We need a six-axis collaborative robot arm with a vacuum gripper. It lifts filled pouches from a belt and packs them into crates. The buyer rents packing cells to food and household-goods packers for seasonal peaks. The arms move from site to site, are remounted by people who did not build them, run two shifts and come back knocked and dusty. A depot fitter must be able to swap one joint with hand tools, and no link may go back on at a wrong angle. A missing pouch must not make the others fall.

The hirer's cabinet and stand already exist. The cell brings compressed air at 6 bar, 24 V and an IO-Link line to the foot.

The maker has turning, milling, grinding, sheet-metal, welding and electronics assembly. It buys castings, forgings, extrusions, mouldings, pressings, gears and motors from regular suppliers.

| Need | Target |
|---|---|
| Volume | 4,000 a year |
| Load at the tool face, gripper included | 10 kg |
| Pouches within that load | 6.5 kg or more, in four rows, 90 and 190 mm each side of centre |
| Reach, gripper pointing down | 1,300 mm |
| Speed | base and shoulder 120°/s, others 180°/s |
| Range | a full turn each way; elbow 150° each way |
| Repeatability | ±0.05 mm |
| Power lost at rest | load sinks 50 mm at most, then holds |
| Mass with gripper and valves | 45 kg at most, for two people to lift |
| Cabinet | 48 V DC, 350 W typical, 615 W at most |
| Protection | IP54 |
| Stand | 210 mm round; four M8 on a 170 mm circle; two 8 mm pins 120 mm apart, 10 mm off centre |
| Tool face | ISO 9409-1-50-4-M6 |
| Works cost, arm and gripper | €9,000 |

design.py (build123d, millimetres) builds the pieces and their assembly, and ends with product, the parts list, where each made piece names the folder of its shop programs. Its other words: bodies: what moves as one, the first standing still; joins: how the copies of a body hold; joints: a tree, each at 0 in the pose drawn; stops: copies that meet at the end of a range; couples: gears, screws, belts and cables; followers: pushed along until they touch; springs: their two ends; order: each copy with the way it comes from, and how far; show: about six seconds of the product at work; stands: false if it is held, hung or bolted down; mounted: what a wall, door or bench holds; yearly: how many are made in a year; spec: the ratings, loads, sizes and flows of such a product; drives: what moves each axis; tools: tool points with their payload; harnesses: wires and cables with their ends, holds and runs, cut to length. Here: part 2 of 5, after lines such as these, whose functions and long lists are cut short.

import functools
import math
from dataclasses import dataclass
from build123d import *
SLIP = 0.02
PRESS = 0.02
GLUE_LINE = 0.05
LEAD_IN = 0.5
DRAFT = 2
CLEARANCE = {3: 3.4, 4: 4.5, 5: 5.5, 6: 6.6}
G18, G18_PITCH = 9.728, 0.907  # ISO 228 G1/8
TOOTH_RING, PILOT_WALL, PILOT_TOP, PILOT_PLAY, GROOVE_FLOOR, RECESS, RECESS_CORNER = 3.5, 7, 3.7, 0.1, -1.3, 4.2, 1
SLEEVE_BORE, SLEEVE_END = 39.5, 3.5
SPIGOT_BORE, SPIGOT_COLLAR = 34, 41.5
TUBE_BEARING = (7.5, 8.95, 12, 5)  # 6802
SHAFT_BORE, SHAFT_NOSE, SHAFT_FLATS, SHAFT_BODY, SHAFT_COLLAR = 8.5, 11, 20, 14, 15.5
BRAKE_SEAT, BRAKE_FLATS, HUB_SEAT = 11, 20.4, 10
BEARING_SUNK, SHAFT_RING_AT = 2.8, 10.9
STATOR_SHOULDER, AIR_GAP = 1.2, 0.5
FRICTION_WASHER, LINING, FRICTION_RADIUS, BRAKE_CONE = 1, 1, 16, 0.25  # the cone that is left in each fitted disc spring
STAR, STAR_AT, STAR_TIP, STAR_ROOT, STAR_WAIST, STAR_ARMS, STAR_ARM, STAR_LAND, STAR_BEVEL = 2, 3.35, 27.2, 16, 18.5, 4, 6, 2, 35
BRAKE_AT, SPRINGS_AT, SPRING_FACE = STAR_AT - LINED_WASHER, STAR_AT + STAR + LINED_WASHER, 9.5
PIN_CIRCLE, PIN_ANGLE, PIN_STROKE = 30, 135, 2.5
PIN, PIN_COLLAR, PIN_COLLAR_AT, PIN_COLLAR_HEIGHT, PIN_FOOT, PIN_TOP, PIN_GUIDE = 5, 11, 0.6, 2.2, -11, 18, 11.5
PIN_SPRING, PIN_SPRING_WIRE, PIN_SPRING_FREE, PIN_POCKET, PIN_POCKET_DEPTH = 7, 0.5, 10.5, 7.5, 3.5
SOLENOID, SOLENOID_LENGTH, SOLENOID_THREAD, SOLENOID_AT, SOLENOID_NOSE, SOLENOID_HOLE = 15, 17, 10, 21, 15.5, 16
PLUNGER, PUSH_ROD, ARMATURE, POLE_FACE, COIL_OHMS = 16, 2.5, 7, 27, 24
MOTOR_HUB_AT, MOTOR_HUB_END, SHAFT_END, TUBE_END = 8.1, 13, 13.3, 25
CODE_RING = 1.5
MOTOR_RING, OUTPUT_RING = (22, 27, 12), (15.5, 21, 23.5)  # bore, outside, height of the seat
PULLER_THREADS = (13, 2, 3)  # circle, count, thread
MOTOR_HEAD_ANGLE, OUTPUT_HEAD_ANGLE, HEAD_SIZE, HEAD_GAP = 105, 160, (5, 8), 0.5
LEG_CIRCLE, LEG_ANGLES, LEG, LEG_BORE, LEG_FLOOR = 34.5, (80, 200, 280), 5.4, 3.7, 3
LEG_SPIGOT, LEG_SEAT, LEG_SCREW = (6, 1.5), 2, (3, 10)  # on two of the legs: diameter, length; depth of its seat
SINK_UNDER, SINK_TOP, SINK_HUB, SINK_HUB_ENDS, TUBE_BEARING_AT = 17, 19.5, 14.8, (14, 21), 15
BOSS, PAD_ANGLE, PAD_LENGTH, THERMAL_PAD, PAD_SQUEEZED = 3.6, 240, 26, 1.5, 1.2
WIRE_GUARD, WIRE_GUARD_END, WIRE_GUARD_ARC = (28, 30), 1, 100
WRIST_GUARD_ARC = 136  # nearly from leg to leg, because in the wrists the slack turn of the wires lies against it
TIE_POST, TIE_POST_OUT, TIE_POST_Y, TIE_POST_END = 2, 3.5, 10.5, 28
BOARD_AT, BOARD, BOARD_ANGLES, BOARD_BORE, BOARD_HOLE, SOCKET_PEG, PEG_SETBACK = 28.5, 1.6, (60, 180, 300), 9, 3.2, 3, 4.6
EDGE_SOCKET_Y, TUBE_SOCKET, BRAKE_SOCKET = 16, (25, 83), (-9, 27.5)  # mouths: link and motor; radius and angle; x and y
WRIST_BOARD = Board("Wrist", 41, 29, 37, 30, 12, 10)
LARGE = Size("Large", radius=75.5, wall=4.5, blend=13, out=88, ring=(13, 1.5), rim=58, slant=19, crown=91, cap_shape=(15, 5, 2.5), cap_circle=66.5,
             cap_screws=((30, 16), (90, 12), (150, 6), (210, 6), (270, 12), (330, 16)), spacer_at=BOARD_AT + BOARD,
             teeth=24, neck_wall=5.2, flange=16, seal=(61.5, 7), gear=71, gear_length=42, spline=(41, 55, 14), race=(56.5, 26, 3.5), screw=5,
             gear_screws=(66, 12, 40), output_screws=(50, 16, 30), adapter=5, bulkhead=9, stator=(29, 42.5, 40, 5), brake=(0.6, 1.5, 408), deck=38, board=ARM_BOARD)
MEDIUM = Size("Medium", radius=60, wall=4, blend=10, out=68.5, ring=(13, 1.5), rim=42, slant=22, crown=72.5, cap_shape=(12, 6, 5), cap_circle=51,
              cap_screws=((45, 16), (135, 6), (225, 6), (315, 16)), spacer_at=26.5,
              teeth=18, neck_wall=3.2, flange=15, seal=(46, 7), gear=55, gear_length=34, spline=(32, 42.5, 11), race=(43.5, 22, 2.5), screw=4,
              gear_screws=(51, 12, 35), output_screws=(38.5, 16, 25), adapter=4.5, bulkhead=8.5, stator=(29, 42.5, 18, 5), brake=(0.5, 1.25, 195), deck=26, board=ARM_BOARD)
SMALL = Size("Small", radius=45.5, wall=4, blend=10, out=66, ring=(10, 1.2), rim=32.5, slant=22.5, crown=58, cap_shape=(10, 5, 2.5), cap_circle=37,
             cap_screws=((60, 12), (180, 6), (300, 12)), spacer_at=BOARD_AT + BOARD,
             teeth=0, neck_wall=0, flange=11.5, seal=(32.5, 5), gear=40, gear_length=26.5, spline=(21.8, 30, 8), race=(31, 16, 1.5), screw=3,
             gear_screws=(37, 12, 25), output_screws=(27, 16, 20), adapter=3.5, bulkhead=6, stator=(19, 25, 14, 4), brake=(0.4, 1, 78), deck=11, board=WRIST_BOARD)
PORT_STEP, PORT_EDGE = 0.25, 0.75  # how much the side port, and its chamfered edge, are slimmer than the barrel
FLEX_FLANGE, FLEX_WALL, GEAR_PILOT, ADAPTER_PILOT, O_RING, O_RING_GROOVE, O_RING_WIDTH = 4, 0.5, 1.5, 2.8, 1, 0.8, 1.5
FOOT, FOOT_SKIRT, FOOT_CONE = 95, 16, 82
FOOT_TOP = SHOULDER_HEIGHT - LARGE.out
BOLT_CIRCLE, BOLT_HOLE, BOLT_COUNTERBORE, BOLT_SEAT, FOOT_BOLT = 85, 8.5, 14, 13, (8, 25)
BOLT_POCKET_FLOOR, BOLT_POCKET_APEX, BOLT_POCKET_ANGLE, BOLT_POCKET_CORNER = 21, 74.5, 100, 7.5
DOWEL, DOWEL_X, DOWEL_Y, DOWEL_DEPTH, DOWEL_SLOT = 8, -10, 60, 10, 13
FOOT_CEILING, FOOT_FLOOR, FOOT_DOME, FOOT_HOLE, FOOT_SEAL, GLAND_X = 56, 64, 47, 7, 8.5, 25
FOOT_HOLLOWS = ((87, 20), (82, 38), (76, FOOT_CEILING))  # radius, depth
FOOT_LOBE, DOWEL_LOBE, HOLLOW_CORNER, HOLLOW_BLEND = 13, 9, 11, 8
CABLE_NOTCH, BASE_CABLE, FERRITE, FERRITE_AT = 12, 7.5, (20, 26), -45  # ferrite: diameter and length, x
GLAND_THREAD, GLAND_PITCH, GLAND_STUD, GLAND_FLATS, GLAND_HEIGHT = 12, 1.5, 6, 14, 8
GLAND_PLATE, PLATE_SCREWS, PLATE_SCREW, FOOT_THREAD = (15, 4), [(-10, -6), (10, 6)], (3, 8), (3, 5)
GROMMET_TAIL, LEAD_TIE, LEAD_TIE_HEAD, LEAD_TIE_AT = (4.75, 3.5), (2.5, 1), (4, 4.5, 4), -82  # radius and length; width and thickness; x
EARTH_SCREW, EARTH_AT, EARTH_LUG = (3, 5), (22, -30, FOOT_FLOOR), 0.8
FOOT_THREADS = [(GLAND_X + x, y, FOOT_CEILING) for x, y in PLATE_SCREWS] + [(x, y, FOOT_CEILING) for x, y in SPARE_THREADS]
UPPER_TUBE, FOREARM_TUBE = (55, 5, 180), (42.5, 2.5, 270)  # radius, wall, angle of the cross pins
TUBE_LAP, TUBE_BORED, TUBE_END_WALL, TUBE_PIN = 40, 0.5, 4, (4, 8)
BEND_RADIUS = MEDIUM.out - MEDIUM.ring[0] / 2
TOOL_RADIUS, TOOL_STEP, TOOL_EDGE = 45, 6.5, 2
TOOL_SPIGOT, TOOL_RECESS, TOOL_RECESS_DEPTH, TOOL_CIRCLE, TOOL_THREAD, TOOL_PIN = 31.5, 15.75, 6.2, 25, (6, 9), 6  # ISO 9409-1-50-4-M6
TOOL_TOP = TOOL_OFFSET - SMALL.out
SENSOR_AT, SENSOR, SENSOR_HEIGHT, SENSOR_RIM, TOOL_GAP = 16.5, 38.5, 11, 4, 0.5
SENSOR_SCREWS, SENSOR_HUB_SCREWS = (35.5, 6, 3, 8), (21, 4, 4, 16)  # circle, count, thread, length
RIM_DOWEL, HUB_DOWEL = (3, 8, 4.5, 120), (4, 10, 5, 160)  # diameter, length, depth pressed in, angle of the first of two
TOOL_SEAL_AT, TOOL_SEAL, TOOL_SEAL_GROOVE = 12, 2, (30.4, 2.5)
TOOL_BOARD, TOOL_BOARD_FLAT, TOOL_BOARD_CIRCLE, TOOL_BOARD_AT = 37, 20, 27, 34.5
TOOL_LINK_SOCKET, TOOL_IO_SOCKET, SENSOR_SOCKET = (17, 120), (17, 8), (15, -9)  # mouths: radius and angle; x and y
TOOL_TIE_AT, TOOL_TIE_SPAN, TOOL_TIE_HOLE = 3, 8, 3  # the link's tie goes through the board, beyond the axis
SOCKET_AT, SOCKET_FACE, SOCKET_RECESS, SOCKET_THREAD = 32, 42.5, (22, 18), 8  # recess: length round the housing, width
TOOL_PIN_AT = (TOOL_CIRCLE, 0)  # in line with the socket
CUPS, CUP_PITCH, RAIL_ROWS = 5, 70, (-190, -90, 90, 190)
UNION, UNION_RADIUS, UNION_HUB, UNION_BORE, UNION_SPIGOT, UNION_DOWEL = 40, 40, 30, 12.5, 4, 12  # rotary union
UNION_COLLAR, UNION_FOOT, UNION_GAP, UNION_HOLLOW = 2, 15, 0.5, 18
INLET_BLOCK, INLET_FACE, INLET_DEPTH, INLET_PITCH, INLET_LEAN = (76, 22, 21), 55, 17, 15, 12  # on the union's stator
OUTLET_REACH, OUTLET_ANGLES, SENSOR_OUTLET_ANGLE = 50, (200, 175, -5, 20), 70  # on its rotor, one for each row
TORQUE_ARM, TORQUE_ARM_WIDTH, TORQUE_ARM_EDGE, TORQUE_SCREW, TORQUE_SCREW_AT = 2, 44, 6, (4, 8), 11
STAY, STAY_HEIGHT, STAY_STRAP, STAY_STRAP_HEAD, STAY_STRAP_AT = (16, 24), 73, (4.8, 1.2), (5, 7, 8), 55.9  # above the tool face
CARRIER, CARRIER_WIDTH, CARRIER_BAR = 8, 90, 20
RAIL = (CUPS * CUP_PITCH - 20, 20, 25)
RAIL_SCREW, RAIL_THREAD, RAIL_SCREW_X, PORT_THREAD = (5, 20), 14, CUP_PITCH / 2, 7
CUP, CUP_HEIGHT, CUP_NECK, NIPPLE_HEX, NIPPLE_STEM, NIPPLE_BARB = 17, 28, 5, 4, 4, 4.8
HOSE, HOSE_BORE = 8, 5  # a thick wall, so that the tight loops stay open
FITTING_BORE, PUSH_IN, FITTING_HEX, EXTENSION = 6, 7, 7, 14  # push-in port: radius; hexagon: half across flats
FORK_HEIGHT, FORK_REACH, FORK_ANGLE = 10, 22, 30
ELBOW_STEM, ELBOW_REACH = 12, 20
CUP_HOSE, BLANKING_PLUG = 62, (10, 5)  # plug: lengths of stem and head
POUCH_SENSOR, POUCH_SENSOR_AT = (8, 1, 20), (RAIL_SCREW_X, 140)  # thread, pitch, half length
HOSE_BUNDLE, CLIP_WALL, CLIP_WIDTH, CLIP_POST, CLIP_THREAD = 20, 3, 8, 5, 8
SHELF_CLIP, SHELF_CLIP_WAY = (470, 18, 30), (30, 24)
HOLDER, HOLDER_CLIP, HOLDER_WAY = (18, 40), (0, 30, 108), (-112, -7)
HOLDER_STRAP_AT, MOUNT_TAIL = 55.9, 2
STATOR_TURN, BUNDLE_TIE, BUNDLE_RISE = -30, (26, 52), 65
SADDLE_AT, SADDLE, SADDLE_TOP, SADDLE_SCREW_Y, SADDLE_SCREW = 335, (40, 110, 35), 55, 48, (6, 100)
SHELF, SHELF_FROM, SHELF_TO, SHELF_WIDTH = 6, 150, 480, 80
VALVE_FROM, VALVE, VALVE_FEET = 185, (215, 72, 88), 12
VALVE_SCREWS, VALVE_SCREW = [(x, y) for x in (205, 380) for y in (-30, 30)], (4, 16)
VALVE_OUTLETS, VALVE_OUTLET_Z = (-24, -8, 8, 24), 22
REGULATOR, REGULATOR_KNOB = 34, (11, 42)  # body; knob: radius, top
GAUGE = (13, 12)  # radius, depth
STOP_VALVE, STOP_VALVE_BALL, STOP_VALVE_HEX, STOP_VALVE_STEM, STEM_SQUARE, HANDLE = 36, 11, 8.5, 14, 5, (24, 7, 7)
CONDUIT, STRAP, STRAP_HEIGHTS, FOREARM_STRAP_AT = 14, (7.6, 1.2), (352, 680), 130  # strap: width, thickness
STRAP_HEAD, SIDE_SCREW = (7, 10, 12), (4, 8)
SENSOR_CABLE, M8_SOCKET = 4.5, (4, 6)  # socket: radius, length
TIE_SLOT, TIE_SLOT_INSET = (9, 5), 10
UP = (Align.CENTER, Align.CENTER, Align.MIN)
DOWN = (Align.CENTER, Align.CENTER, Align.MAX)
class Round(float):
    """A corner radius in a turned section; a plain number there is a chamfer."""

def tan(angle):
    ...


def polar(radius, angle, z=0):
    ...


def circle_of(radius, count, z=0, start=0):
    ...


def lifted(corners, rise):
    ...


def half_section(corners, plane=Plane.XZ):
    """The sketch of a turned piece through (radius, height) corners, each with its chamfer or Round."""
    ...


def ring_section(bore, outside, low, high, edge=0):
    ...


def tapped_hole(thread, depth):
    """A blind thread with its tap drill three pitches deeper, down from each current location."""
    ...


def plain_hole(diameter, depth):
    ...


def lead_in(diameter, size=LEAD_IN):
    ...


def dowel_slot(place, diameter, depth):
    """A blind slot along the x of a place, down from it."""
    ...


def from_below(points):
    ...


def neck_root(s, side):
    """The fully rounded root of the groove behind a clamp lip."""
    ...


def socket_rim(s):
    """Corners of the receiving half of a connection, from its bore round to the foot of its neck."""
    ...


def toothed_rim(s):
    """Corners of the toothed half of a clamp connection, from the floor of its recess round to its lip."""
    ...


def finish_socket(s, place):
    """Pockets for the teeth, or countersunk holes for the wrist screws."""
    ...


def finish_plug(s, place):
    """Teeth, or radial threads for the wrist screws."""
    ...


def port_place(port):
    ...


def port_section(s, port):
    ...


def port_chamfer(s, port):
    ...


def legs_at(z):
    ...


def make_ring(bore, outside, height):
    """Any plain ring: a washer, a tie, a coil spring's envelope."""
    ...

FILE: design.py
def make_stator(s):
    bore, outside, stack, winding = s.stator
    low, high, coil = s.stack_end - stack, s.stack_end, outside - STATOR_SHOULDER - 0.6
    with BuildPart() as stator:
        revolve(half_section([(bore, low), (bore + 0.8, low), (bore + 0.8, low - winding, Round(1)), (coil, low - winding, Round(1)), (coil, low), (outside, low),
                              (outside, high, 0.4), (coil, high), (coil, high + winding, Round(1)), (bore + 0.8, high + winding, Round(1)), (bore + 0.8, high), (bore, high)]))
    return stator.part


def make_rotor(s):
    """A steel hub with sixteen magnets."""
    outside, stack = s.stator[0] - AIR_GAP, s.stator[2]
    with BuildPart() as rotor:
        revolve(half_section(ring_section(SHAFT_BODY, outside, s.stack_end - stack, s.stack_end, 0.4)))
        with Locations((0, 0, s.stack_end)), PolarLocations(outside, 16):
            Box(3.6, 1, stack, align=DOWN, mode=Mode.SUBTRACT)
    return rotor.part


def make_lip_seal(shaft, bore, width):
    """A radial shaft seal, open upward, where the grease is. Its lip is drawn a tenth into the shaft, and its rubber jacket a tenth into the bore."""
    with BuildPart() as seal:
        revolve(half_section([(shaft + 0.6, 0), (bore + 0.1, 0), (bore + 0.1, width, 0.4), (bore - 1, width), (bore - 1, 1.2), (shaft + 1.6, 1.2), (shaft + 1.4, width - 0.5),
                              (shaft + 0.5, width - 0.5), (shaft - 0.1, width - 1.3)]))
    return seal.part


def make_o_ring(circle, cord):
    with BuildPart() as ring:
        Torus(circle, cord / 2)
    return ring.part


def make_bearing_ring(bearing, inner):
    """One ring of a sealed ball bearing; the balls are a ridge of the outer ring"""
    bore, between, outside, width = bearing
    with BuildPart() as ring:
        seat, gap = (bore, between) if inner else (outside, between + 0.02)
        revolve(half_section([(seat, 0, 0.3), (gap, 0), (gap, width / 2 - 1), (gap - 1, width / 2), (gap, width / 2 + 1), (gap, width), (seat, width, 0.3)]))
    return ring.part


def star_outline():
    """Corners of the brake star with their radii. The bevel of an arm meets the pin's collar with its flat."""
    shoulder = STAR_TIP - (STAR_ARM - STAR_LAND) / 2 / tan(STAR_BEVEL)
    flank, corners = [(STAR_TIP, STAR_LAND / 2, 1), (shoulder, STAR_ARM / 2, 2), (STAR_ROOT, STAR_ARM / 2 + 1, 2)], []
    for k in range(STAR_ARMS):
        for x, y, radius in [*((x, -y, radius) for x, y, radius in flank[::-1]), *flank, (*polar(STAR_WAIST, 180 / STAR_ARMS)[:2], 12)]:
            corners.append((*polar(math.hypot(x, y), 360 * k / STAR_ARMS + math.degrees(math.atan2(y, x)))[:2], radius))
    return corners


def make_brake_star():
    with BuildPart() as star:
        with BuildSketch() as outline:
            Polygon(*[corner[:2] for corner in star_outline()], align=None)
            for x, y, radius in star_outline():
                fillet(outline.vertices().sort_by_distance((x, y, 0))[0], radius)
            Circle(BRAKE_SEAT + 0.1, mode=Mode.SUBTRACT)
        extrude(amount=STAR)
    return star.part


def brake_pin_section():
    stem, collar, low, high = PIN / 2 - 0.1, PIN_COLLAR / 2 - 0.1, PIN_COLLAR_AT, PIN_COLLAR_AT + PIN_COLLAR_HEIGHT
    return [(0, PIN_FOOT), (stem, PIN_FOOT, 0.3), (stem, low, Round(0.5)), (collar, low), (collar, high, 0.1), (stem, high, Round(0.5)), (stem, PIN_TOP, 0.3), (0, PIN_TOP)]


def make_brake_pin():
    with BuildPart() as pin:
        revolve(half_section(brake_pin_section()))
    return pin.part


def make_pin_spring():
    return make_ring(PIN_SPRING / 2 - PIN_SPRING_WIRE, PIN_SPRING / 2, PIN_POCKET_DEPTH + PIN_COLLAR_AT)


def make_solenoid():
    """A tubular push solenoid; its threaded nose also guides the tail of the brake pin."""
    top, guide, room = SOLENOID_AT + SOLENOID_LENGTH, PIN_TOP + PIN_STROKE + 0.5, PIN_TOP + PLUNGER + PIN_STROKE
    with BuildPart() as solenoid:
        revolve(half_section([(PIN / 2, SOLENOID_NOSE, LEAD_IN), (SOLENOID_THREAD / 2, SOLENOID_NOSE, LEAD_IN), (SOLENOID_THREAD / 2, SOLENOID_AT), (SOLENOID / 2, SOLENOID_AT),
                              (SOLENOID / 2, top, LEAD_IN), (0, top), (0, room), (ARMATURE / 2, room), (ARMATURE / 2, POLE_FACE), (PUSH_ROD / 2, POLE_FACE),
                              (PUSH_ROD / 2, guide), (PIN / 2, guide)]))
    return solenoid.part


def make_plunger():
    with BuildPart() as plunger, Locations((0, 0, PIN_TOP + PLUNGER)):
        Cylinder(PUSH_ROD / 2 - SLIP, PLUNGER, align=DOWN)
        Cylinder(ARMATURE / 2 - SLIP, PIN_TOP + PLUNGER - POLE_FACE, align=DOWN)
    return plunger.part


def motor_hub_section():
    bore, outside, seat = MOTOR_RING
    return [(HUB_SEAT, MOTOR_HUB_AT, 0.3), (BRAKE_SEAT - 0.05, MOTOR_HUB_AT), (BRAKE_SEAT - 0.05, SPRING_FACE), (FRICTION_RADIUS, SPRING_FACE, 0.3),
            (FRICTION_RADIUS, seat - 1.5), (outside, seat - 1.5, 0.3), (outside, seat),
            (bore - SLIP, seat), (bore - SLIP, MOTOR_HUB_END, 0.3), (HUB_SEAT + 3, MOTOR_HUB_END, 0.3), (HUB_SEAT + 3, SHAFT_RING_AT), (HUB_SEAT, SHAFT_RING_AT)]


def output_hub_section():
    bore, outside, seat = OUTPUT_RING
    tube, nose, _, width = TUBE_BEARING
    return [(tube - PRESS / 2, TUBE_BEARING_AT + width, 0.3), (nose, TUBE_BEARING_AT + width), (nose, seat - 1.5), (outside, seat - 1.5, 0.3), (outside, seat),
            (bore - SLIP, seat), (bore - SLIP, TUBE_END, 0.3), (tube - PRESS / 2, TUBE_END, 0.3)]


def make_motor_encoder_hub():
    with BuildPart() as hub:
        revolve(half_section(motor_hub_section()))
    return hub.part


def make_output_encoder_hub():
    """A puller in its two threads draws it off the wire tube; the heat sink plate then lifts off its bearing."""
    with BuildPart() as hub:
        revolve(half_section(output_hub_section()))
        with Locations(*circle_of(*PULLER_THREADS[:2], TUBE_END)):
            Hole(PULLER_THREADS[2] / 2)
    return hub.part


def make_code_ring(ring):
    bore, outside, seat = ring
    with BuildPart() as code:
        revolve(half_section(ring_section(bore, outside, seat, seat + CODE_RING, 0.3)))
    return code.part


def head_place(ring, angle):
    return Rot(0, 0, angle) * Pos((ring[0] + ring[1]) / 2, 0, BOARD_AT)


def make_read_head(ring):
    """An encoder's read head, which hangs from the board down to its ring."""
    with BuildPart() as head:
        Box(*HEAD_SIZE, BOARD_AT - ring[2] - CODE_RING - HEAD_GAP, align=DOWN)
    return head.part


def pad_place(board):
    return Rot(0, 0, PAD_ANGLE) * Pos(board.pad_circle, 0)


def sink_bosses(s):
    """Tops of the bosses for board and cap; in the wrists the cap's spacers also hold the board."""
    board = [polar(s.board.screw_circle, angle, BOARD_AT) for angle in BOARD_ANGLES]
    return board + [polar(s.cap_circle, angle, s.spacer_at) for angle, _ in s.cap_screws if s.cap_circle != s.board.screw_circle]


def sink_outline(s):
    with BuildSketch(Plane.XY.offset(SINK_UNDER)) as outline:
        if s is LARGE:
            Circle(s.cap_circle)
            with Locations(*[polar(s.cap_circle, angle) for angle, _ in s.cap_screws]):
                Circle(BOSS + 0.3)
            with Locations((1.5 - s.cap_circle, 0)):
                Rectangle(5, s.radius / 2, align=(Align.MAX, Align.CENTER), mode=Mode.SUBTRACT)
        else:
            Circle(s.cap_circle + BOSS + 0.3)
        with Locations((s.board.flat, 0)):
            Rectangle(s.radius, 48 if s is LARGE else 2 * s.radius, align=(Align.MIN, Align.CENTER), mode=Mode.SUBTRACT)
        fillet(outline.vertices(), 2)
        SlotCenterPoint((s.board.flat, TIE_POST_Y), (s.board.flat + TIE_POST_OUT, TIE_POST_Y), 2 * TIE_POST + 0.6)
        Circle(WIRE_GUARD[1])
    return outline.sketch


def sink_hollow(s):
    """The underside of the raised patch that cools the transistors."""
    with BuildPart() as hollow:
        with BuildSketch(Plane.XY.offset(SINK_UNDER)), Locations(pad_place(s.board)):
            RectangleRounded(s.board.pad_width - 4, PAD_LENGTH - 4, 1.5)
        extrude(amount=BOARD_AT - PAD_SQUEEZED - SINK_TOP, taper=2 * DRAFT)
    return hollow.part


def leg_wells():
    with BuildPart() as wells, Locations(*legs_at(LEG_FLOOR)):
        Cone(LEG_BORE - 0.7, LEG_BORE, SINK_TOP - LEG_FLOOR, align=UP)
    return wells.part


def sink_casting(s, stock=0):
    """The die casting of a heat sink plate, parted at the underside of its floor. A skirt keeps the wires off brake star and code ring."""
    (low, high), (inner, outer), arc = SINK_HUB_ENDS, WIRE_GUARD, WRIST_GUARD_ARC if s is SMALL else WIRE_GUARD_ARC
    with BuildPart() as plate:
        extrude(sink_outline(s), amount=SINK_TOP - SINK_UNDER, taper=DRAFT if s is LARGE else 0)  # the large one's notch shrinks onto the die
        with Locations((0, 0, SINK_UNDER)):
            Cone(SINK_HUB, SINK_HUB - 0.2, high - SINK_UNDER, align=UP)
            Cone(SINK_HUB - 0.2, SINK_HUB, SINK_UNDER - low, align=DOWN)
        revolve(half_section([(inner, SINK_UNDER), (inner + 0.3, WIRE_GUARD_END), (outer - 0.3, WIRE_GUARD_END), (outer, SINK_UNDER)], Plane.XZ.rotated((0, 0, -arc / 2))),
                revolution_arc=arc)
        with Locations(*legs_at(SINK_UNDER)):
            Cone(LEG - 0.6, LEG, SINK_UNDER + stock, align=DOWN)
        with Locations(*legs_at(0)[::2]):
            Cylinder(LEG_SPIGOT[0] / 2 - SLIP / 2 + stock, LEG_SPIGOT[1], align=DOWN)
        with Locations((s.board.flat + TIE_POST_OUT, TIE_POST_Y, SINK_TOP)):
            Cone(TIE_POST, TIE_POST - 0.3, TIE_POST_END - SINK_TOP, align=UP)
        for x, y, z in sink_bosses(s):
            with Locations((x, y, SINK_TOP)):
                Cone(BOSS, BOSS - 0.3, z + stock - SINK_TOP, align=UP)
        with Locations(polar(PIN_CIRCLE, PIN_ANGLE, SINK_TOP)):
            Cone(SOLENOID / 2 + 0.2, SOLENOID / 2, SOLENOID_AT + stock - SINK_TOP, align=UP)
        with BuildSketch(Plane.XY.offset(SINK_TOP)), Locations(pad_place(s.board)):
            RectangleRounded(s.board.pad_width + 0.6, PAD_LENGTH + 0.6, 3)
        extrude(amount=BOARD_AT - PAD_SQUEEZED + stock - SINK_TOP, taper=DRAFT)
        add([sink_hollow(s), leg_wells()], mode=Mode.SUBTRACT)
        with Locations(head_place(MOTOR_RING, MOTOR_HEAD_ANGLE) * Pos(0, 0, SINK_TOP - BOARD_AT)):
            Box(HEAD_SIZE[0] + 2, HEAD_SIZE[1] + 2, SINK_TOP - SINK_UNDER, align=DOWN, mode=Mode.SUBTRACT)
    return plate.part


def make_heat_sink_plate(s):
    """Spigots on two legs centre it in the housing, whose wall is milled true to their seats. The wire tube's bearing floats in its hub."""
    low, high = SINK_HUB_ENDS
    with BuildPart() as plate:
        add(sink_casting(s))
        with Locations(*from_below([(0, 0, low)])):
            plain_hole(2 * TUBE_BEARING[2] + SLIP, high - low)
            lead_in(2 * TUBE_BEARING[2] + SLIP)
        with Locations(*legs_at(LEG_FLOOR)):
            plain_hole(CLEARANCE[LEG_SCREW[0]], LEG_FLOOR + LEG_SPIGOT[1])
        with Locations(*sink_bosses(s)):
            tapped_hole(3, 6)
        with Locations(polar(PIN_CIRCLE, PIN_ANGLE, SOLENOID_AT)):
            plain_hole(SOLENOID_THREAD, SOLENOID_AT - SINK_UNDER)
    return plate.part


def make_thermal_pad(board):
    """The board squeezes it by a fifth."""
    with BuildPart() as pad:
        with BuildSketch():
            RectangleRounded(board.pad_width, PAD_LENGTH, 2.7)
        extrude(amount=THERMAL_PAD)
    return pad.part


def make_drive_board(board):
    with BuildPart() as bare:
        with BuildSketch():
            Circle(board.radius)
            with Locations((board.flat, 0)):
                Rectangle(board.radius, 2 * board.radius, align=(Align.MIN, Align.CENTER), mode=Mode.SUBTRACT)
            Circle(BOARD_BORE, mode=Mode.SUBTRACT)
            with Locations(polar(PIN_CIRCLE, PIN_ANGLE)):
                Circle(SOLENOID_HOLE / 2, mode=Mode.SUBTRACT)
            with Locations(*[polar(board.screw_circle, angle) for angle in BOARD_ANGLES]):
                Circle(BOARD_HOLE / 2, mode=Mode.SUBTRACT)
            with Locations(polar(TUBE_SOCKET[0] + PEG_SETBACK, TUBE_SOCKET[1]),
                           *[(board.flat - board.setback - PEG_SETBACK, side * EDGE_SOCKET_Y) for side in ((1, -1) if board is WRIST_BOARD else (1,))]):
                Circle(SOCKET_PEG / 2, mode=Mode.SUBTRACT)
        extrude(amount=BOARD)
    return bare.part


# ================================================================ foot, tubes and elbow bend
def foot_section():
    s = LARGE
    return [(FOOT_DOME, 0), (FOOT, 0, LEAD_IN), (FOOT, FOOT_SKIRT, Round(20)), (s.radius, FOOT_CONE, Round(20)), (s.radius, FOOT_TOP - s.ring[0] / 2, 0.3),
            *lifted(socket_rim(s), FOOT_TOP)[::-1], (s.throat, FOOT_FLOOR, Round(3)), (0, FOOT_FLOOR), (0, FOOT_CEILING), (FOOT_DOME, FOOT_CEILING, Round(HOLLOW_BLEND))]


def foot_hollow(radius):
    """One terrace of the foot's underside, which leaves lobes round the bolts and the two locating holes."""
    with BuildSketch() as hollow:
        Circle(radius)
        with Locations(*circle_of(BOLT_CIRCLE + 12, 4, 0, 45)):
            Circle(FOOT_LOBE + 12, mode=Mode.SUBTRACT)
        with Locations((DOWEL_X, DOWEL_Y + 20), (DOWEL_X, (DOWEL_SLOT - DOWEL) / 2 - DOWEL_Y - 20)):
            SlotCenterToCenter(40, 2 * DOWEL_LOBE, rotation=90, mode=Mode.SUBTRACT)
        offset(amount=-HOLLOW_CORNER)
        offset(amount=HOLLOW_CORNER)
    return hollow.sketch


def foot_terrace(radius, depth):
    with BuildPart() as terrace:
        extrude(foot_hollow(radius), amount=depth, dir=(0, 0, 1))
        fillet(terrace.edges().group_by(Axis.Z)[-1], HOLLOW_BLEND)
    return terrace.part


def bolt_pocket():
    spread = 30 * tan(BOLT_POCKET_ANGLE / 2)
    with BuildSketch() as pocket:
        Polygon((BOLT_POCKET_APEX, 0), (BOLT_POCKET_APEX + 30, -spread), (BOLT_POCKET_APEX + 30, spread), align=None)
        fillet(pocket.vertices().sort_by(Axis.X)[0], BOLT_POCKET_CORNER)
    return pocket.sketch


def make_foot():
    with BuildPart() as foot:
        revolve(half_section(foot_section()))
        finish_socket(LARGE, Pos(0, 0, FOOT_TOP))
        for radius, depth in FOOT_HOLLOWS:
            add(foot_terrace(radius, depth), mode=Mode.SUBTRACT)
        for angle in range(45, 360, 90):
            extrude(Pos(0, 0, BOLT_POCKET_FLOOR) * Rot(0, 0, angle) * bolt_pocket(), amount=FOOT_CONE - BOLT_POCKET_FLOOR, mode=Mode.SUBTRACT)
        with Locations(*circle_of(BOLT_CIRCLE, 4, BOLT_POCKET_FLOOR, 45)):
            plain_hole(BOLT_COUNTERBORE, BOLT_POCKET_FLOOR - BOLT_SEAT)
            plain_hole(BOLT_HOLE, BOLT_POCKET_FLOOR)
        with BuildSketch():
            with Locations((DOWEL_X, DOWEL_Y)):
                Circle(DOWEL / 2)
            with Locations((DOWEL_X, -DOWEL_Y)):
                SlotOverall(DOWEL_SLOT, DOWEL, rotation=90)
        extrude(amount=DOWEL_DEPTH, mode=Mode.SUBTRACT)
        for hole, places in ((BOLT_HOLE, circle_of(BOLT_CIRCLE, 4, 0, 45)), (DOWEL, [(DOWEL_X, DOWEL_Y, 0)])):
            with Locations(*from_below(places)):
                lead_in(hole)
        with Locations((GLAND_X, 0, FOOT_CEILING)):
            Cylinder(FOOT_HOLE, FOOT_FLOOR - FOOT_CEILING, align=UP, mode=Mode.SUBTRACT)
            Cylinder(FOOT_SEAL, O_RING_GROOVE, align=UP, mode=Mode.SUBTRACT)
        with Locations(*from_below(FOOT_THREADS), Pos(EARTH_AT)):
            tapped_hole(*FOOT_THREAD)
        with BuildSketch(Plane.YZ.offset(-FOOT)):
            SlotOverall(2 * CABLE_NOTCH, CABLE_NOTCH, rotation=90)
        extrude(amount=FOOT - FOOT_HOLLOWS[0][0] + 2, mode=Mode.SUBTRACT)
    return foot.part


def make_gland_plate():
    with BuildPart() as plate:
        with BuildSketch():
            Circle(GLAND_PLATE[0])
            Circle(GLAND_THREAD / 2, mode=Mode.SUBTRACT)
            with Locations(*PLATE_SCREWS):
                Circle(CLEARANCE[PLATE_SCREW[0]] / 2, mode=Mode.SUBTRACT)
        extrude(amount=GLAND_PLATE[1])
    return plate.part


def make_notch_grommet():
    """A U-shaped grommet that guards the base lead in the foot's rim; a tie draws its tail onto the lead. The notch is open below, so it is bonded in"""
    rim = FOOT - FOOT_HOLLOWS[0][0] + 0.5
    with BuildPart() as grommet:
        for start, length, more in ((-1.5, 1.5, 4), (0, rim, -2 * GLUE_LINE), (rim, 1.5, 4)):
            with BuildSketch(Plane.YZ.offset(start)):
                SlotOverall(2 * CABLE_NOTCH + more, CABLE_NOTCH + more, rotation=90)
                with Locations((0, CABLE_NOTCH / 2)):
                    Circle(BASE_CABLE / 2, mode=Mode.SUBTRACT)
            extrude(amount=length)
        with BuildSketch(Plane.YZ.offset(rim + 1.5)), Locations((0, CABLE_NOTCH / 2)):
            Circle(GROMMET_TAIL[0])
            Circle(BASE_CABLE / 2, mode=Mode.SUBTRACT)
        extrude(amount=GROMMET_TAIL[1])
        split(bisect_by=Plane.XY, keep=Keep.TOP)
    return grommet.part


def tube_end_section(end):
    """A flared tube end. It is turned apart from its tube, bonded into a bored seat and pinned"""
    s, (tube, wall, _), skirt, flare, length = end
    spigot, edge = tube - wall + TUBE_BORED - GLUE_LINE, s.ring[0] / 2
    bore = spigot - TUBE_END_WALL
    if not s.teeth:
        rim = [(bore, skirt), (SPIGOT_BORE, SLEEVE_END), (SPIGOT_BORE, -edge, 0.3), (SLEEVE_BORE - SLIP, -edge, LEAD_IN), (SLEEVE_BORE - SLIP, SLEEVE_END),
               (s.under_ring, SLEEVE_END), (s.under_ring, edge)]
    elif bore > s.pilot:
        rim = [(bore, flare), (s.throat, skirt), (s.throat, RECESS, LEAD_IN), *toothed_rim(s), neck_root(s, 1)]
    else:
        rim = [(bore, RECESS, LEAD_IN), *toothed_rim(s), neck_root(s, 1)]
    return [*rim, (s.radius, edge, 0.3), (s.radius, skirt, Round(6)), (tube, flare, Round(15)), (tube, length), (spigot, length),
            (spigot, length + TUBE_LAP, LEAD_IN), (bore, length + TUBE_LAP, LEAD_IN)]


def tube_pin_place(tube, height):
    """A flush cross pin, pressed in while the glue is wet. It sets the link's two axes parallel, and backs up the bond"""
    return Rot(0, 0, tube[2]) * Pos(tube[0], 0, height) * Rot(0, 90, 0)


def end_pin_place(end):
    return tube_pin_place(end[1], end[4] + TUBE_LAP / 2)


def make_tube_end(end):
    with BuildPart() as flared:
        revolve(half_section(tube_end_section(end)))
        finish_plug(end[0], Pos())
        with Locations(end_pin_place(end)):
            plain_hole(TUBE_PIN[0] - PRESS, end[1][1] + TUBE_END_WALL)
    return flared.part


def tube_section(tube, length):
    radius, wall, _ = tube
    bore, seat, depth = radius - wall, radius - wall + TUBE_BORED, TUBE_LAP + 1
    return [(seat, 0, LEAD_IN), (radius, 0), (radius, length), (seat, length, LEAD_IN), (seat, length - depth), (bore, length - depth - 2), (bore, depth + 2), (seat, depth)]


def tube_pin_places(tube, length):
    return [tube_pin_place(tube, height) for height in (TUBE_LAP / 2, length - TUBE_LAP / 2)]


def make_tube(tube, length):
    with BuildPart() as plain:
        revolve(half_section(tube_section(tube, length)))
        with Locations(*tube_pin_places(tube, length)):
            plain_hole(TUBE_PIN[0] - PRESS, tube[1])
    return plain.part


# The bend's two ends; their axes cross at its origin.
BEND_ENDS = (Pos(0, 0, MEDIUM.out), port_place(MEDIUM.out))


def bend_sweep(radius):
    with BuildPart() as quarter:
        with BuildSketch(Plane.XY.offset(BEND_RADIUS)):
            Circle(radius)
        revolve(axis=Axis((BEND_RADIUS, 0, BEND_RADIUS), (0, -1, 0)), revolution_arc=90)
    return quarter.part


def bend_room():
    """The cored inside of the elbow bend"""
    s = MEDIUM
    with BuildPart() as room:
        add(bend_sweep(s.inside))
        for end in BEND_ENDS:
            split(bisect_by=Plane(end).offset(-s.ring[0] / 2 - s.shelf), keep=Keep.BOTTOM)
        with Locations(*[end * Pos(0, 0, -s.ring[0] / 2 - s.shelf - 0.5) for end in BEND_ENDS]):
            Cylinder(s.throat, 45, align=UP)
    return room.part


def make_elbow_bend():
    s = MEDIUM
    with BuildPart() as bend:
        add(bend_sweep(s.radius))
        add(bend_room(), mode=Mode.SUBTRACT)
        for plane, axis in ((Plane.XZ, Axis.Z), (Plane.ZX, Axis.X)):
            revolve(half_section([*port_chamfer(s, s.out), (s.radius + PORT_EDGE, s.out)], plane), axis, mode=Mode.SUBTRACT)
            revolve(half_section(port_section(s, s.out), plane), axis)
        for end in BEND_ENDS:
            finish_socket(s, end)
    return bend.part


# ================================================================ tool flange
def tool_housing_section():
    bore = TOOL_SPIGOT + TOOL_GAP
    return [(bore, TOOL_STEP, 0.3), (TOOL_RADIUS, TOOL_STEP, TOOL_EDGE), (TOOL_RADIUS, TOOL_TOP - SMALL.ring[0] / 2), *lifted(socket_rim(SMALL), TOOL_TOP)[::-1],
            (SLEEVE_BORE, SENSOR_AT), (bore, SENSOR_AT, LEAD_IN)]


SOCKET_PLACE = Pos(SOCKET_FACE, 0, SOCKET_AT) * Rot(0, 90, 0)
RIM_DOWELS, HUB_DOWELS = circle_of(SENSOR_SCREWS[0], 2, SENSOR_AT, RIM_DOWEL[3]), circle_of(SENSOR_HUB_SCREWS[0], 2, SENSOR_AT, HUB_DOWEL[3])


def make_tool_housing():
    with BuildPart() as housing:
        revolve(half_section(tool_housing_section()))
        finish_socket(SMALL, Pos(0, 0, TOOL_TOP))
        with Locations(*circle_of(*SENSOR_SCREWS[:2], SENSOR_AT, 30)):
            tapped_hole(SENSOR_SCREWS[2], 5.5)
        with Locations(*RIM_DOWELS):
            plain_hole(RIM_DOWEL[0] - PRESS, RIM_DOWEL[2])
        with BuildSketch(Plane(SOCKET_PLACE)):
            SlotOverall(*SOCKET_RECESS, rotation=90)
        extrude(amount=TOOL_RADIUS - SOCKET_FACE + 1, mode=Mode.SUBTRACT)
        with Locations(SOCKET_PLACE):
            plain_hole(SOCKET_THREAD, 6)
    return housing.part


def tool_plate_section():
    root, width = TOOL_SEAL_GROOVE
    return [(0, TOOL_RECESS_DEPTH), (TOOL_RECESS, TOOL_RECESS_DEPTH), (TOOL_RECESS, 0, LEAD_IN), (TOOL_SPIGOT, 0, LEAD_IN), (TOOL_SPIGOT, TOOL_SEAL_AT - width / 2),
            (root, TOOL_SEAL_AT - width / 2), (root, TOOL_SEAL_AT + width / 2), (TOOL_SPIGOT, TOOL_SEAL_AT + width / 2), (TOOL_SPIGOT, SENSOR_AT, LEAD_IN), (0, SENSOR_AT)]

def make_tool_plate():
    with BuildPart() as plate:
        revolve(half_section(tool_plate_section()))
        with Locations(*from_below(circle_of(TOOL_CIRCLE, 4, 0, 45))):
            tapped_hole(*TOOL_THREAD)
            lead_in(TOOL_THREAD[0])
        with Locations(*from_below([TOOL_PIN_AT])):
            plain_hole(TOOL_PIN, TOOL_RECESS_DEPTH)
            lead_in(TOOL_PIN)
        with Locations(*circle_of(*SENSOR_HUB_SCREWS[:2], SENSOR_AT, 20)):
            tapped_hole(SENSOR_HUB_SCREWS[2], 7)
        with Locations(*HUB_DOWELS):
            plain_hole(HUB_DOWEL[0] - PRESS, HUB_DOWEL[2])
    return plate.part


def make_force_sensor():
    """Rim and measuring hub of the six-axis sensor, with three posts for the tool board"""
    top = SENSOR_AT + SENSOR_HEIGHT
    with BuildPart() as sensor:
        revolve(half_section([(8, SENSOR_AT), (26, SENSOR_AT), (26, SENSOR_AT + 1), (32.5, SENSOR_AT + 1), (32.5, SENSOR_AT), (SENSOR, SENSOR_AT, LEAD_IN),
                              (SENSOR, SENSOR_AT + SENSOR_RIM), (31, SENSOR_AT + SENSOR_RIM), (31, top, LEAD_IN), (8, top)]))
        with Locations(*circle_of(*SENSOR_SCREWS[:2], top, 30)):
            plain_hole(CLEARANCE[SENSOR_SCREWS[2]], SENSOR_HEIGHT)
        with Locations(*circle_of(*SENSOR_HUB_SCREWS[:2], top, 20)):
            plain_hole(CLEARANCE[SENSOR_HUB_SCREWS[2]], SENSOR_HEIGHT)
        for (d, length, depth, angle), places in ((RIM_DOWEL, RIM_DOWELS), (HUB_DOWEL, HUB_DOWELS)):
            hole, slot = from_below(places)
            with Locations(hole):
                plain_hole(d + SLIP, length - depth + 0.5)
            dowel_slot(slot * Rot(0, 0, -angle), d, length - depth + 0.5)
        with Locations(*[polar(TOOL_BOARD_CIRCLE, angle, TOOL_BOARD_AT) for angle in BOARD_ANGLES]):
            Cylinder(3, TOOL_BOARD_AT - top, align=DOWN)
            plain_hole(3, 6)
    return sensor.part


TOOL_TIE = Rot(0, 0, TOOL_LINK_SOCKET[1] + 180) * Pos(TOOL_TIE_AT, 0)
TOOL_TIE_HOLES = [tuple((TOOL_TIE * Pos(0, side * TOOL_TIE_SPAN / 2)).position) for side in (1, -1)]


def make_tool_board():
    with BuildPart() as bare:
        with BuildSketch():
            Circle(TOOL_BOARD)
            with Locations((TOOL_BOARD_FLAT, 0)):
                Rectangle(TOOL_BOARD, 2 * TOOL_BOARD, align=(Align.MIN, Align.CENTER), mode=Mode.SUBTRACT)
            with Locations(*[polar(TOOL_BOARD_CIRCLE, angle) for angle in BOARD_ANGLES]):
                Circle(BOARD_HOLE / 2, mode=Mode.SUBTRACT)
            with Locations(polar(TOOL_LINK_SOCKET[0] + PEG_SETBACK, TOOL_LINK_SOCKET[1])):
                Circle(SOCKET_PEG / 2, mode=Mode.SUBTRACT)
            with Locations(*TOOL_TIE_HOLES):
                Circle(TOOL_TIE_HOLE / 2, mode=Mode.SUBTRACT)
        extrude(amount=BOARD)
    return bare.part


def make_tool_socket():
    """IEC 61076-2-104 M8, eight pins."""
    with BuildPart() as socket:
        revolve(half_section([(0, -5), (SOCKET_THREAD / 2, -5), (SOCKET_THREAD / 2, 0), (5.5, 0), (5.5, 2), (4, 2), (4, 9, 0.4), (2.9, 9), (2.9, 4), (0, 4)]))
    return socket.part


# ================================================================ gripper
def hexagon(flats, low, high):
    with BuildSketch(Plane.XY.offset(low)) as outline:
        RegularPolygon(flats, 6, major_radius=False)
    extrude(outline.sketch, amount=high - low)


def push_in_port(length):
    """The barrel of a push-in port with its release ring, up from the origin."""
    with BuildPart() as port:
        revolve(half_section([(0, 0), (PUSH_IN - 1.5, 0), (PUSH_IN, length / 3), (PUSH_IN, length - 3), (PUSH_IN - 2, length - 3), (PUSH_IN - 2, length - 1.5),
                              (PUSH_IN - 0.5, length - 1.5), (PUSH_IN - 0.5, length), (0, length)]))
    return port.part


def make_fitting(angles, stem=FORK_HEIGHT, reach=FORK_REACH):
    """A push-in fitting that swivels on its G1/8 stud, with a port at each angle to the stud."""
    ports = [Pos(0, 0, stem) * Rot(0, angle, 0) for angle in angles]
    with BuildPart() as fitting:
        hexagon(PUSH_IN - 0.5, 0, 4)
        revolve(half_section([(0, -PORT_THREAD), (G18 / 2, -PORT_THREAD, LEAD_IN), (G18 / 2, 0), (PUSH_IN - 1, 0), (PUSH_IN - 1, stem + PUSH_IN, Round(3)), (0, stem + PUSH_IN)]))
        with Locations(*ports):
            add(push_in_port(reach))
            Cylinder(FITTING_BORE / 2, reach, align=UP, mode=Mode.SUBTRACT)
        with Locations((0, 0, stem + 2)):
            plain_hole(FITTING_BORE + 0.5, stem + 2 + PORT_THREAD)
    return fitting.part


def port_mouth(angle, stem=FORK_HEIGHT, reach=FORK_REACH):
    return Pos(0, 0, stem) * Rot(0, angle, 0) * Pos(0, 0, reach)


def make_blanking_plug():
    """It shuts the last port of a row."""
    stem, head = BLANKING_PLUG
    with BuildPart() as plug:
        revolve(half_section([(0, -stem), ((FITTING_BORE + PRESS) / 2, -stem, LEAD_IN), ((FITTING_BORE + PRESS) / 2, 0), (HOSE / 2 + 1, 0), (HOSE / 2 + 1, head, 1), (0, head)]))
    return plug.part


def make_extension():
    """A hexagon body with a male and a female G1/8."""
    with BuildPart() as extension:
        hexagon(FITTING_HEX, 0, EXTENSION)
        Cylinder(G18 / 2, PORT_THREAD, align=DOWN)
        with Locations((0, 0, EXTENSION)):
            plain_hole(G18, PORT_THREAD + 1)
            plain_hole(FITTING_BORE, EXTENSION + PORT_THREAD)
    return extension.part


OUTLETS = [Rot(0, 0, angle + 180) * Pos(0, 0, UNION_FOOT / 2 - UNION) * Rot(0, 90, 0) for angle in (*OUTLET_ANGLES, SENSOR_OUTLET_ANGLE)]
INLETS = [Pos((k - 1.5) * INLET_PITCH, INLET_FACE + ELBOW_STEM, -INLET_DEPTH) * Rot(0, INLET_LEAN, 0) for k in range(len(RAIL_ROWS))]
SLIP_RING_LEAD = Pos(INLET_BLOCK[0] / 2 - M8_SOCKET[0], INLET_FACE + ELBOW_STEM / 2 + 1, -INLET_DEPTH) * Rot(0, INLET_LEAN, 0)
TORQUE_SCREWS = [(side * (TORQUE_ARM_WIDTH / 2 - TORQUE_ARM_EDGE), TORQUE_SCREW_AT) for side in (1, -1)] + [(0, STAY_HEIGHT)]
TORQUE_ARM_PLACE = Location(Plane.XZ.offset(-INLET_FACE - TORQUE_ARM))
TORQUE_SCREW_PLACES = [TORQUE_ARM_PLACE * place for place in from_below(TORQUE_SCREWS)]


def make_union_rotor():
    """It carries the gripper. Both ends have the spigot of ISO 9409-1-50-4-M6, and a slot for its dowel."""
    spigot, low, foot = TOOL_RECESS - SLIP, -UNION - UNION_SPIGOT, UNION_FOOT - UNION
    with BuildPart() as rotor:
        revolve(half_section([(UNION_BORE, low, LEAD_IN), (spigot, low, LEAD_IN), (spigot, -UNION), (UNION_RADIUS, -UNION, LEAD_IN), (UNION_RADIUS, foot, LEAD_IN), (UNION_HUB, foot),
                              (UNION_HUB, -UNION_COLLAR), (TOOL_SPIGOT, -UNION_COLLAR), (TOOL_SPIGOT, 0, LEAD_IN), (spigot, 0), (spigot, UNION_SPIGOT, LEAD_IN),
                              (UNION_BORE, UNION_SPIGOT, LEAD_IN)]))
        revolve(half_section(ring_section(0, UNION_HOLLOW, UNION_SPIGOT - UNION, -UNION_SPIGOT)), mode=Mode.SUBTRACT)
        with Locations(*circle_of(TOOL_CIRCLE, 4, 0, 45)):
            plain_hole(CLEARANCE[6], UNION)
        for place in (Pos(TOOL_PIN_AT), *from_below([(*TOOL_PIN_AT, -UNION)])):
            dowel_slot(place, TOOL_PIN, UNION_DOWEL / 2 + 0.5)
        with Locations(*[place * Pos(0, 0, UNION_HUB) for place in OUTLETS[:-1]]):
            add(push_in_port(OUTLET_REACH - UNION_HUB))
            Cylinder(FITTING_BORE / 2, OUTLET_REACH - UNION_HUB, align=UP, mode=Mode.SUBTRACT)
        with Locations(OUTLETS[-1] * Pos(0, 0, UNION_RADIUS)):
            Cylinder(M8_SOCKET[0], 2 * M8_SOCKET[1])
    return rotor.part


def make_union_stator():
    """It stays with the last wrist housing, and takes the hoses by swivel elbows on a block at its back."""
    low = UNION_FOOT + UNION_GAP - UNION
    with BuildPart() as stator:
        revolve(half_section(ring_section(UNION_HUB + UNION_GAP, UNION_RADIUS, low, -UNION_COLLAR - UNION_GAP, LEAD_IN)))
        with Locations((0, INLET_FACE, low)):
            Box(*INLET_BLOCK, align=(Align.CENTER, Align.MAX, Align.MIN))
            Box(TORQUE_ARM_WIDTH, TORQUE_SCREW[1], TORQUE_SCREW_AT + TORQUE_ARM_EDGE - low, align=(Align.CENTER, Align.MAX, Align.MIN))
        for places, radius in ((INLETS, PUSH_IN - 0.5), ([SLIP_RING_LEAD], M8_SOCKET[0])):
            with Locations(*places):
                with Locations((0, radius - 1.5, 0)):
                    Cylinder(radius - 0.5, ELBOW_STEM + radius, rotation=(90, 0, 0), align=UP)
                Cylinder(radius, ELBOW_REACH, align=UP)
        with Locations(*INLETS):
            Cylinder(FITTING_BORE / 2, ELBOW_REACH, align=UP, mode=Mode.SUBTRACT)
        with Locations(*TORQUE_SCREW_PLACES[:2]):
            plain_hole(TORQUE_SCREW[0], TORQUE_SCREW[1] + 1)
    return stator.part


def make_torque_arm():
    """It keeps the union's stator from turning. The hose bundle is tied through the two slots of its ear."""
    half, edge, (x, z) = TORQUE_ARM_WIDTH / 2, TORQUE_ARM_EDGE, BUNDLE_TIE
    low, high, ear = TORQUE_SCREW_AT - edge, STAY_HEIGHT + edge, HOSE_BUNDLE / 2 + edge
    with BuildPart() as arm:
        with BuildSketch() as outline:
            Polygon((-half, low), (half, low), (x + ear, z - ear), (x + ear, high), (-edge - 2, high), align=None)
            fillet(outline.vertices(), edge)
            with Locations(*TORQUE_SCREWS):
                Circle(CLEARANCE[TORQUE_SCREW[0]] / 2, mode=Mode.SUBTRACT)
            with Locations(Pos(x, z) * Rot(0, 0, BUNDLE_RISE)), GridLocations(0, HOSE_BUNDLE - edge, 1, 2):
                RectangleRounded(*TIE_SLOT, 2, mode=Mode.SUBTRACT)
        extrude(amount=TORQUE_ARM)
    return arm.part


CARRIER_LENGTH = RAIL_ROWS[-1] - RAIL_ROWS[0] + RAIL[1]
RAIL_SCREWS = [(side * RAIL_SCREW_X, y) for y in RAIL_ROWS for side in (-1, 1)]
CUP_COLUMNS = [(k - (CUPS - 1) / 2) * CUP_PITCH for k in range(CUPS)]


def make_carrier():
    with BuildPart() as carrier:
        with BuildSketch():
            RectangleRounded(CARRIER_WIDTH, CARRIER_LENGTH, 6)
            with Locations((0, CARRIER_LENGTH / 2), (0, -CARRIER_LENGTH / 2)):
                RectangleRounded(CARRIER_WIDTH - 2 * CARRIER_BAR, CARRIER_LENGTH - CARRIER_WIDTH, 12, mode=Mode.SUBTRACT)
            Circle(TOOL_RECESS, mode=Mode.SUBTRACT)
            with Locations((-TOOL_CIRCLE, 0)):
                Circle((TOOL_PIN - PRESS) / 2, mode=Mode.SUBTRACT)
            with Locations(*circle_of(TOOL_CIRCLE, 4, 0, 45)):
                Circle(CLEARANCE[6] / 2, mode=Mode.SUBTRACT)
            with Locations(*RAIL_SCREWS):
                Circle(CLEARANCE[RAIL_SCREW[0]] / 2, mode=Mode.SUBTRACT)
            with Locations(POUCH_SENSOR_AT):
                Circle(POUCH_SENSOR[0] / 2, mode=Mode.SUBTRACT)
        extrude(amount=CARRIER)
    return carrier.part


def make_cup_rail():
    with BuildPart() as rail:
        Box(*RAIL, align=DOWN)
        with Locations(*[(x, 0, 0) for x in CUP_COLUMNS]):
            plain_hole(G18, RAIL[2])
        with Locations((RAIL_SCREW_X, 0, 0), (-RAIL_SCREW_X, 0, 0)):
            tapped_hole(RAIL_SCREW[0], RAIL_THREAD)
    return rail.part


def make_cup_nipple():
    with BuildPart() as nipple:
        with BuildSketch():
            RegularPolygon(6.5, 6, major_radius=False)
        extrude(amount=-NIPPLE_HEX)
        Cylinder(G18 / 2, PORT_THREAD, align=UP)
        Cylinder(NIPPLE_STEM, NIPPLE_HEX + CUP_NECK, align=DOWN)
        with Locations((0, 0, -NIPPLE_HEX - CUP_NECK)):
            Cone(NIPPLE_STEM - 0.5, NIPPLE_BARB, 3, align=DOWN)
        Cylinder(2.5, 40, mode=Mode.SUBTRACT)
    return nipple.part


def make_suction_cup():
    """A bellows cup with two and a half folds."""
    folds = [(CUP - 6, -2), (CUP - 1, -6), (CUP - 6, -10.5), (CUP, -15), (CUP - 6, -20), (CUP, -CUP_HEIGHT)]
    with BuildPart() as cup:
        revolve(half_section([(NIPPLE_STEM - 0.2, 0), (CUP - 6, 0), *folds, *[(r - 1.8, z) for r, z in folds[:0:-1]], (NIPPLE_STEM - 0.2, -CUP_NECK)]))
    return cup.part


def row_places(y):
    """A row's fittings, from the one that its hose feeds to the last. The front rows are fed at one end and the back rows at the other."""
    return [Pos(0, y, EXTENSION) * Rot(0, 0, 180 * (y > 0)) * Pos(x, 0) for x in CUP_COLUMNS]


def make_pouch_sensor():
    """A threaded barrel with its lock nut. It looks down between two rails."""
    d, _, half = POUCH_SENSOR
    with BuildPart() as sensor:
        Cylinder(d / 2, 2 * half)
        chamfer(sensor.edges().filter_by(GeomType.CIRCLE), LEAD_IN)
        hexagon(6.5, 0, 4)
    return sensor.part


def aimed(at, heading, rise):
    """A place whose z points along a heading and a rise."""
    return Pos(at) * Rot(0, 0, heading) * Rot(0, 90 - rise, 0)


def ring_clip(at, way, foot):
    """A ring for the hose bundle, locked at its angle on a post that rises from the height foot."""
    x, y, z = at
    with BuildPart() as clip:
        with Locations((x, y, foot)):
            Cylinder(CLIP_POST, z - foot - HOSE_BUNDLE / 2, align=UP)
        with Locations(aimed(at, *way)):
            Cylinder(HOSE_BUNDLE / 2 + 1, 2 * HOSE_BUNDLE, mode=Mode.SUBTRACT)
            add(revolve(half_section(ring_section(HOSE_BUNDLE / 2, HOSE_BUNDLE / 2 + CLIP_WALL, -CLIP_WIDTH / 2, CLIP_WIDTH / 2, Round(1.2))), mode=Mode.PRIVATE))
    return clip.part


def make_hose_clip():
    with BuildPart() as clip:
        add(ring_clip((0, 0, SHELF_CLIP[2]), SHELF_CLIP_WAY, 0))
        hexagon(6.5, 0, 5)
        Cylinder(CLIP_THREAD / 2, SHELF, align=DOWN)
    return clip.part


def strap_mount(radius, size, top):
    """A saddle that lies on a housing whose axis is y. A strap passes over its low tail, which ends at y = 0."""
    (width, length), low = size, radius - 2
    with BuildPart() as mount:
        with Locations((0, -length, low)):
            Box(width, length, radius + MOUNT_TAIL - low, align=(Align.CENTER, Align.MIN, Align.MIN))
            Box(width, length - STRAP[0] - 1, top - low, align=(Align.CENTER, Align.MIN, Align.MIN))
        chamfer(mount.edges().group_by(Axis.Z)[-1], 1)
        Cylinder(radius, 2 * length, rotation=(90, 0, 0), mode=Mode.SUBTRACT)
    return mount.part


PORT_RADIUS = SMALL.radius - PORT_STEP


def make_hose_holder():
    with BuildPart() as holder:
        with Locations((0, HOLDER_STRAP_AT + STRAP[0], 0)):
            add(strap_mount(PORT_RADIUS, HOLDER, PORT_RADIUS + 14))
        add(ring_clip(HOLDER_CLIP, HOLDER_WAY, PORT_RADIUS + MOUNT_TAIL))
    return holder.part


STAY_THREAD = Pos(0, STAY_STRAP_AT - STAY_HEIGHT, INLET_FACE)


def make_stay():
    with BuildPart() as stay:
        add(strap_mount(SMALL.radius, STAY, INLET_FACE))
        with Locations(STAY_THREAD):
            plain_hole(TORQUE_SCREW[0], TORQUE_SCREW[1])
    return stay.part


def make_mount_strap(radius, mount, size, head):
    """A cable tie round a housing and the tail of a mount, which lies at +y."""
    (width, band), (x, y) = size, (mount[0] / 2, radius + MOUNT_TAIL)
    leaves = math.degrees(math.atan2(y, x) - math.acos(radius / math.hypot(x, y)))
    with BuildSketch() as bound:
        Circle(radius)
        Polygon(polar(radius, leaves)[:2], (x, y), (-x, y), polar(radius, 180 - leaves)[:2], align=None)
    with BuildPart() as strap:
        with BuildSketch():
            offset(bound.sketch, amount=band)
            add(bound.sketch, mode=Mode.SUBTRACT)
        extrude(amount=width)
        with Locations(Rot(0, 0, 135) * Pos(radius + band / 2, 0, width / 2)):
            Box(*head, align=(Align.MIN, Align.CENTER, Align.CENTER))
    return strap.part


# ================================================================ valve block on the forearm
def make_saddle(tapped):
    with BuildPart() as saddle:
        with Locations((0, 0, SADDLE_TOP)):
            Box(*SADDLE, align=DOWN)
        Cylinder(FOREARM_TUBE[0], SADDLE[0], rotation=(0, 90, 0), mode=Mode.SUBTRACT)
        with Locations((0, SADDLE_SCREW_Y, SADDLE_TOP), (0, -SADDLE_SCREW_Y, SADDLE_TOP)):
            plain_hole(SADDLE_SCREW[0] if tapped else CLEARANCE[SADDLE_SCREW[0]], SADDLE[2])
    return saddle.part


def make_valve_shelf():
    with BuildPart() as shelf:
        with BuildSketch() as outline:
            with Locations(((SHELF_FROM + SHELF_TO) / 2, 0)):
                Rectangle(SHELF_TO - SHELF_FROM, SHELF_WIDTH)
            with Locations((SADDLE_AT, 0)):
                Rectangle(SADDLE[0], SADDLE[1] + 6)
            fillet(outline.vertices(), 5)
            with Locations((SADDLE_AT, SADDLE_SCREW_Y), (SADDLE_AT, -SADDLE_SCREW_Y)):
                Circle(CLEARANCE[SADDLE_SCREW[0]] / 2, mode=Mode.SUBTRACT)
            with Locations(*VALVE_SCREWS):
                Circle(CLEARANCE[VALVE_SCREW[0]] / 2, mode=Mode.SUBTRACT)
            with Locations(SHELF_CLIP[:2]):
                Circle(CLIP_THREAD / 2, mode=Mode.SUBTRACT)
            with Locations((SHELF_FROM + TIE_SLOT_INSET, 9 - SHELF_WIDTH / 2)):
                RectangleRounded(*TIE_SLOT, 2, mode=Mode.SUBTRACT)
        extrude(amount=SHELF)
    return shelf.part


VALVE_BANK = (60, 100, 40)  # start along the block, length, height
VACUUM_SWITCH = (36, 14, 16)
SIDE_SCREWS = [Pos(x, side * VALVE[1] / 2, z) * Rot(-90 * side, 0, 0) for side in (1, -1) for x in (62, 150) for z in (26, 52)]
REGULATOR_Z, PILOT_PORT_Z, BANK_SEAT, SENSOR_INPUT = 62, 24, 72, (8, VALVE_OUTLET_Z + 14)
BANK_SCREWS, BANK_SCREW = [(70, -9), (150, 9)], (4, 45)


def make_valve_block():
    """Four vacuum ejectors between two end covers, on two feet, with vacuum switches and push-in outlets at the front."""
    length, width, height = VALVE
    start, bank, _ = VALVE_BANK
    top = VALVE_FEET + height
    with BuildPart() as block:
        with BuildSketch(Plane.XZ):
            Polygon((0, VALVE_FEET), (length, VALVE_FEET), (length, top - 14), (start + bank, top - 14), (start + bank, BANK_SEAT), (start, BANK_SEAT), (start, top + 8), (0, top + 8), align=None)
        extrude(amount=width / 2, both=True)
        chamfer(block.edges().filter_by(Axis.X), 2)
        with Locations(*[(x - VALVE_FROM, 0, 0) for x, y in VALVE_SCREWS if y > 0]):
            Box(24, width, VALVE_FEET + 2, align=UP)
        with Locations(*from_below([(x - VALVE_FROM, y, 0) for x, y in VALVE_SCREWS])):
            plain_hole(VALVE_SCREW[0], VALVE_FEET)
        with Locations(Plane.YZ.offset(length + 10)), Locations(*[(y, VALVE_OUTLET_Z) for y in VALVE_OUTLETS]):
            Cylinder(7, 10, align=DOWN)
            plain_hole(FITTING_BORE, 14)
        with Locations(Plane.YZ.offset(length)), Locations(SENSOR_INPUT):
            Cylinder(*M8_SOCKET, align=UP)
        with Locations(*SIDE_SCREWS):
            plain_hole(SIDE_SCREW[0], SIDE_SCREW[1] + 1)
        with Locations(*[(x, side * width / 2, top / 2 + VALVE_FEET) for x in (start - 8, start + bank + 4) for side in (1, -1)]):
            Box(1, 2, top - 4, mode=Mode.SUBTRACT)
        with Locations(*[(start / 2 - 4, side * width / 2, 46) for side in (1, -1)]):
            Cylinder(9, 4, rotation=(90, 0, 0))
        with Locations(*[(length - VACUUM_SWITCH[0] / 2 - 4, y, top - 14) for y in VALVE_OUTLETS]):
            Box(*VACUUM_SWITCH, align=UP)
        with Locations(Plane.YZ.offset(10)), Locations((0, REGULATOR_Z), (0, PILOT_PORT_Z)):
            plain_hole(G18, 10)
        with Locations(*[(x, y, BANK_SEAT) for x, y in BANK_SCREWS]):
            plain_hole(BANK_SCREW[0], 11)
    return block.part


def make_valve_bank():
    """The four pilot valves that stand on the ejector block."""
    start, length, height = VALVE_BANK
    with BuildPart() as bank:
        with Locations((start + length / 2, 0, BANK_SEAT)):
            Box(length - 1, VALVE[1], height, align=UP)
        fillet(bank.edges().group_by(Axis.Z)[-1], 3)
        with Locations(*[(start + length / 2, k * VALVE[1] / 4, BANK_SEAT + height) for k in (-1, 0, 1)]):
            Box(length, 1, 12, mode=Mode.SUBTRACT)
        with Locations(*[(x, y, BANK_SEAT + height) for x, y in BANK_SCREWS]):
            plain_hole(8, BANK_SCREW[0])
            plain_hole(CLEARANCE[BANK_SCREW[0]], height)
    return bank.part


def in_line_ports(length):
    """A G1/8 stud below z = 0, a G1/8 port at the height length, and the passage between them."""
    Cylinder(G18 / 2, PORT_THREAD, align=DOWN)
    with Locations((0, 0, length)):
        plain_hole(G18, PORT_THREAD + 1)
        plain_hole(FITTING_BORE, length + PORT_THREAD)


def make_regulator():
    """A pressure regulator along z, with its bonnet and fluted knob at +x and its gauge at -y."""
    half, (knob, top), (gauge, depth) = REGULATOR / 2, REGULATOR_KNOB, GAUGE
    with BuildPart() as bonnet:
        revolve(half_section([(0, 0), (half - 3, 0), (half - 3, half + 2, 1), (knob - 2, half + 5), (knob - 2, half + 8), (knob, half + 8), (knob, top, Round(3)), (0, top)]))
        with Locations(*circle_of(knob + 0.5, 12, top, 15)):
            plain_hole(3, top - half - 10)
    with BuildPart() as regulator:
        Box(REGULATOR - 4, REGULATOR - 4, REGULATOR, align=UP)
        fillet(regulator.edges(), 4)
        with Locations(Pos(0, 0, half) * Rot(0, 90, 0)):
            add(bonnet.part)
            Cylinder(knob, half + 2, align=DOWN)
        with Locations(Pos(0, -half - depth, half) * Rot(90, 0, 0)):
            Cylinder(gauge, depth, align=DOWN)
            Cylinder(PUSH_IN, depth + 3, align=DOWN)
            plain_hole(2 * gauge - 3, 1)
        in_line_ports(REGULATOR)
    return regulator.part


STEM_PLACE = Pos(0, 0, STOP_VALVE / 2) * Rot(0, 90, 0)
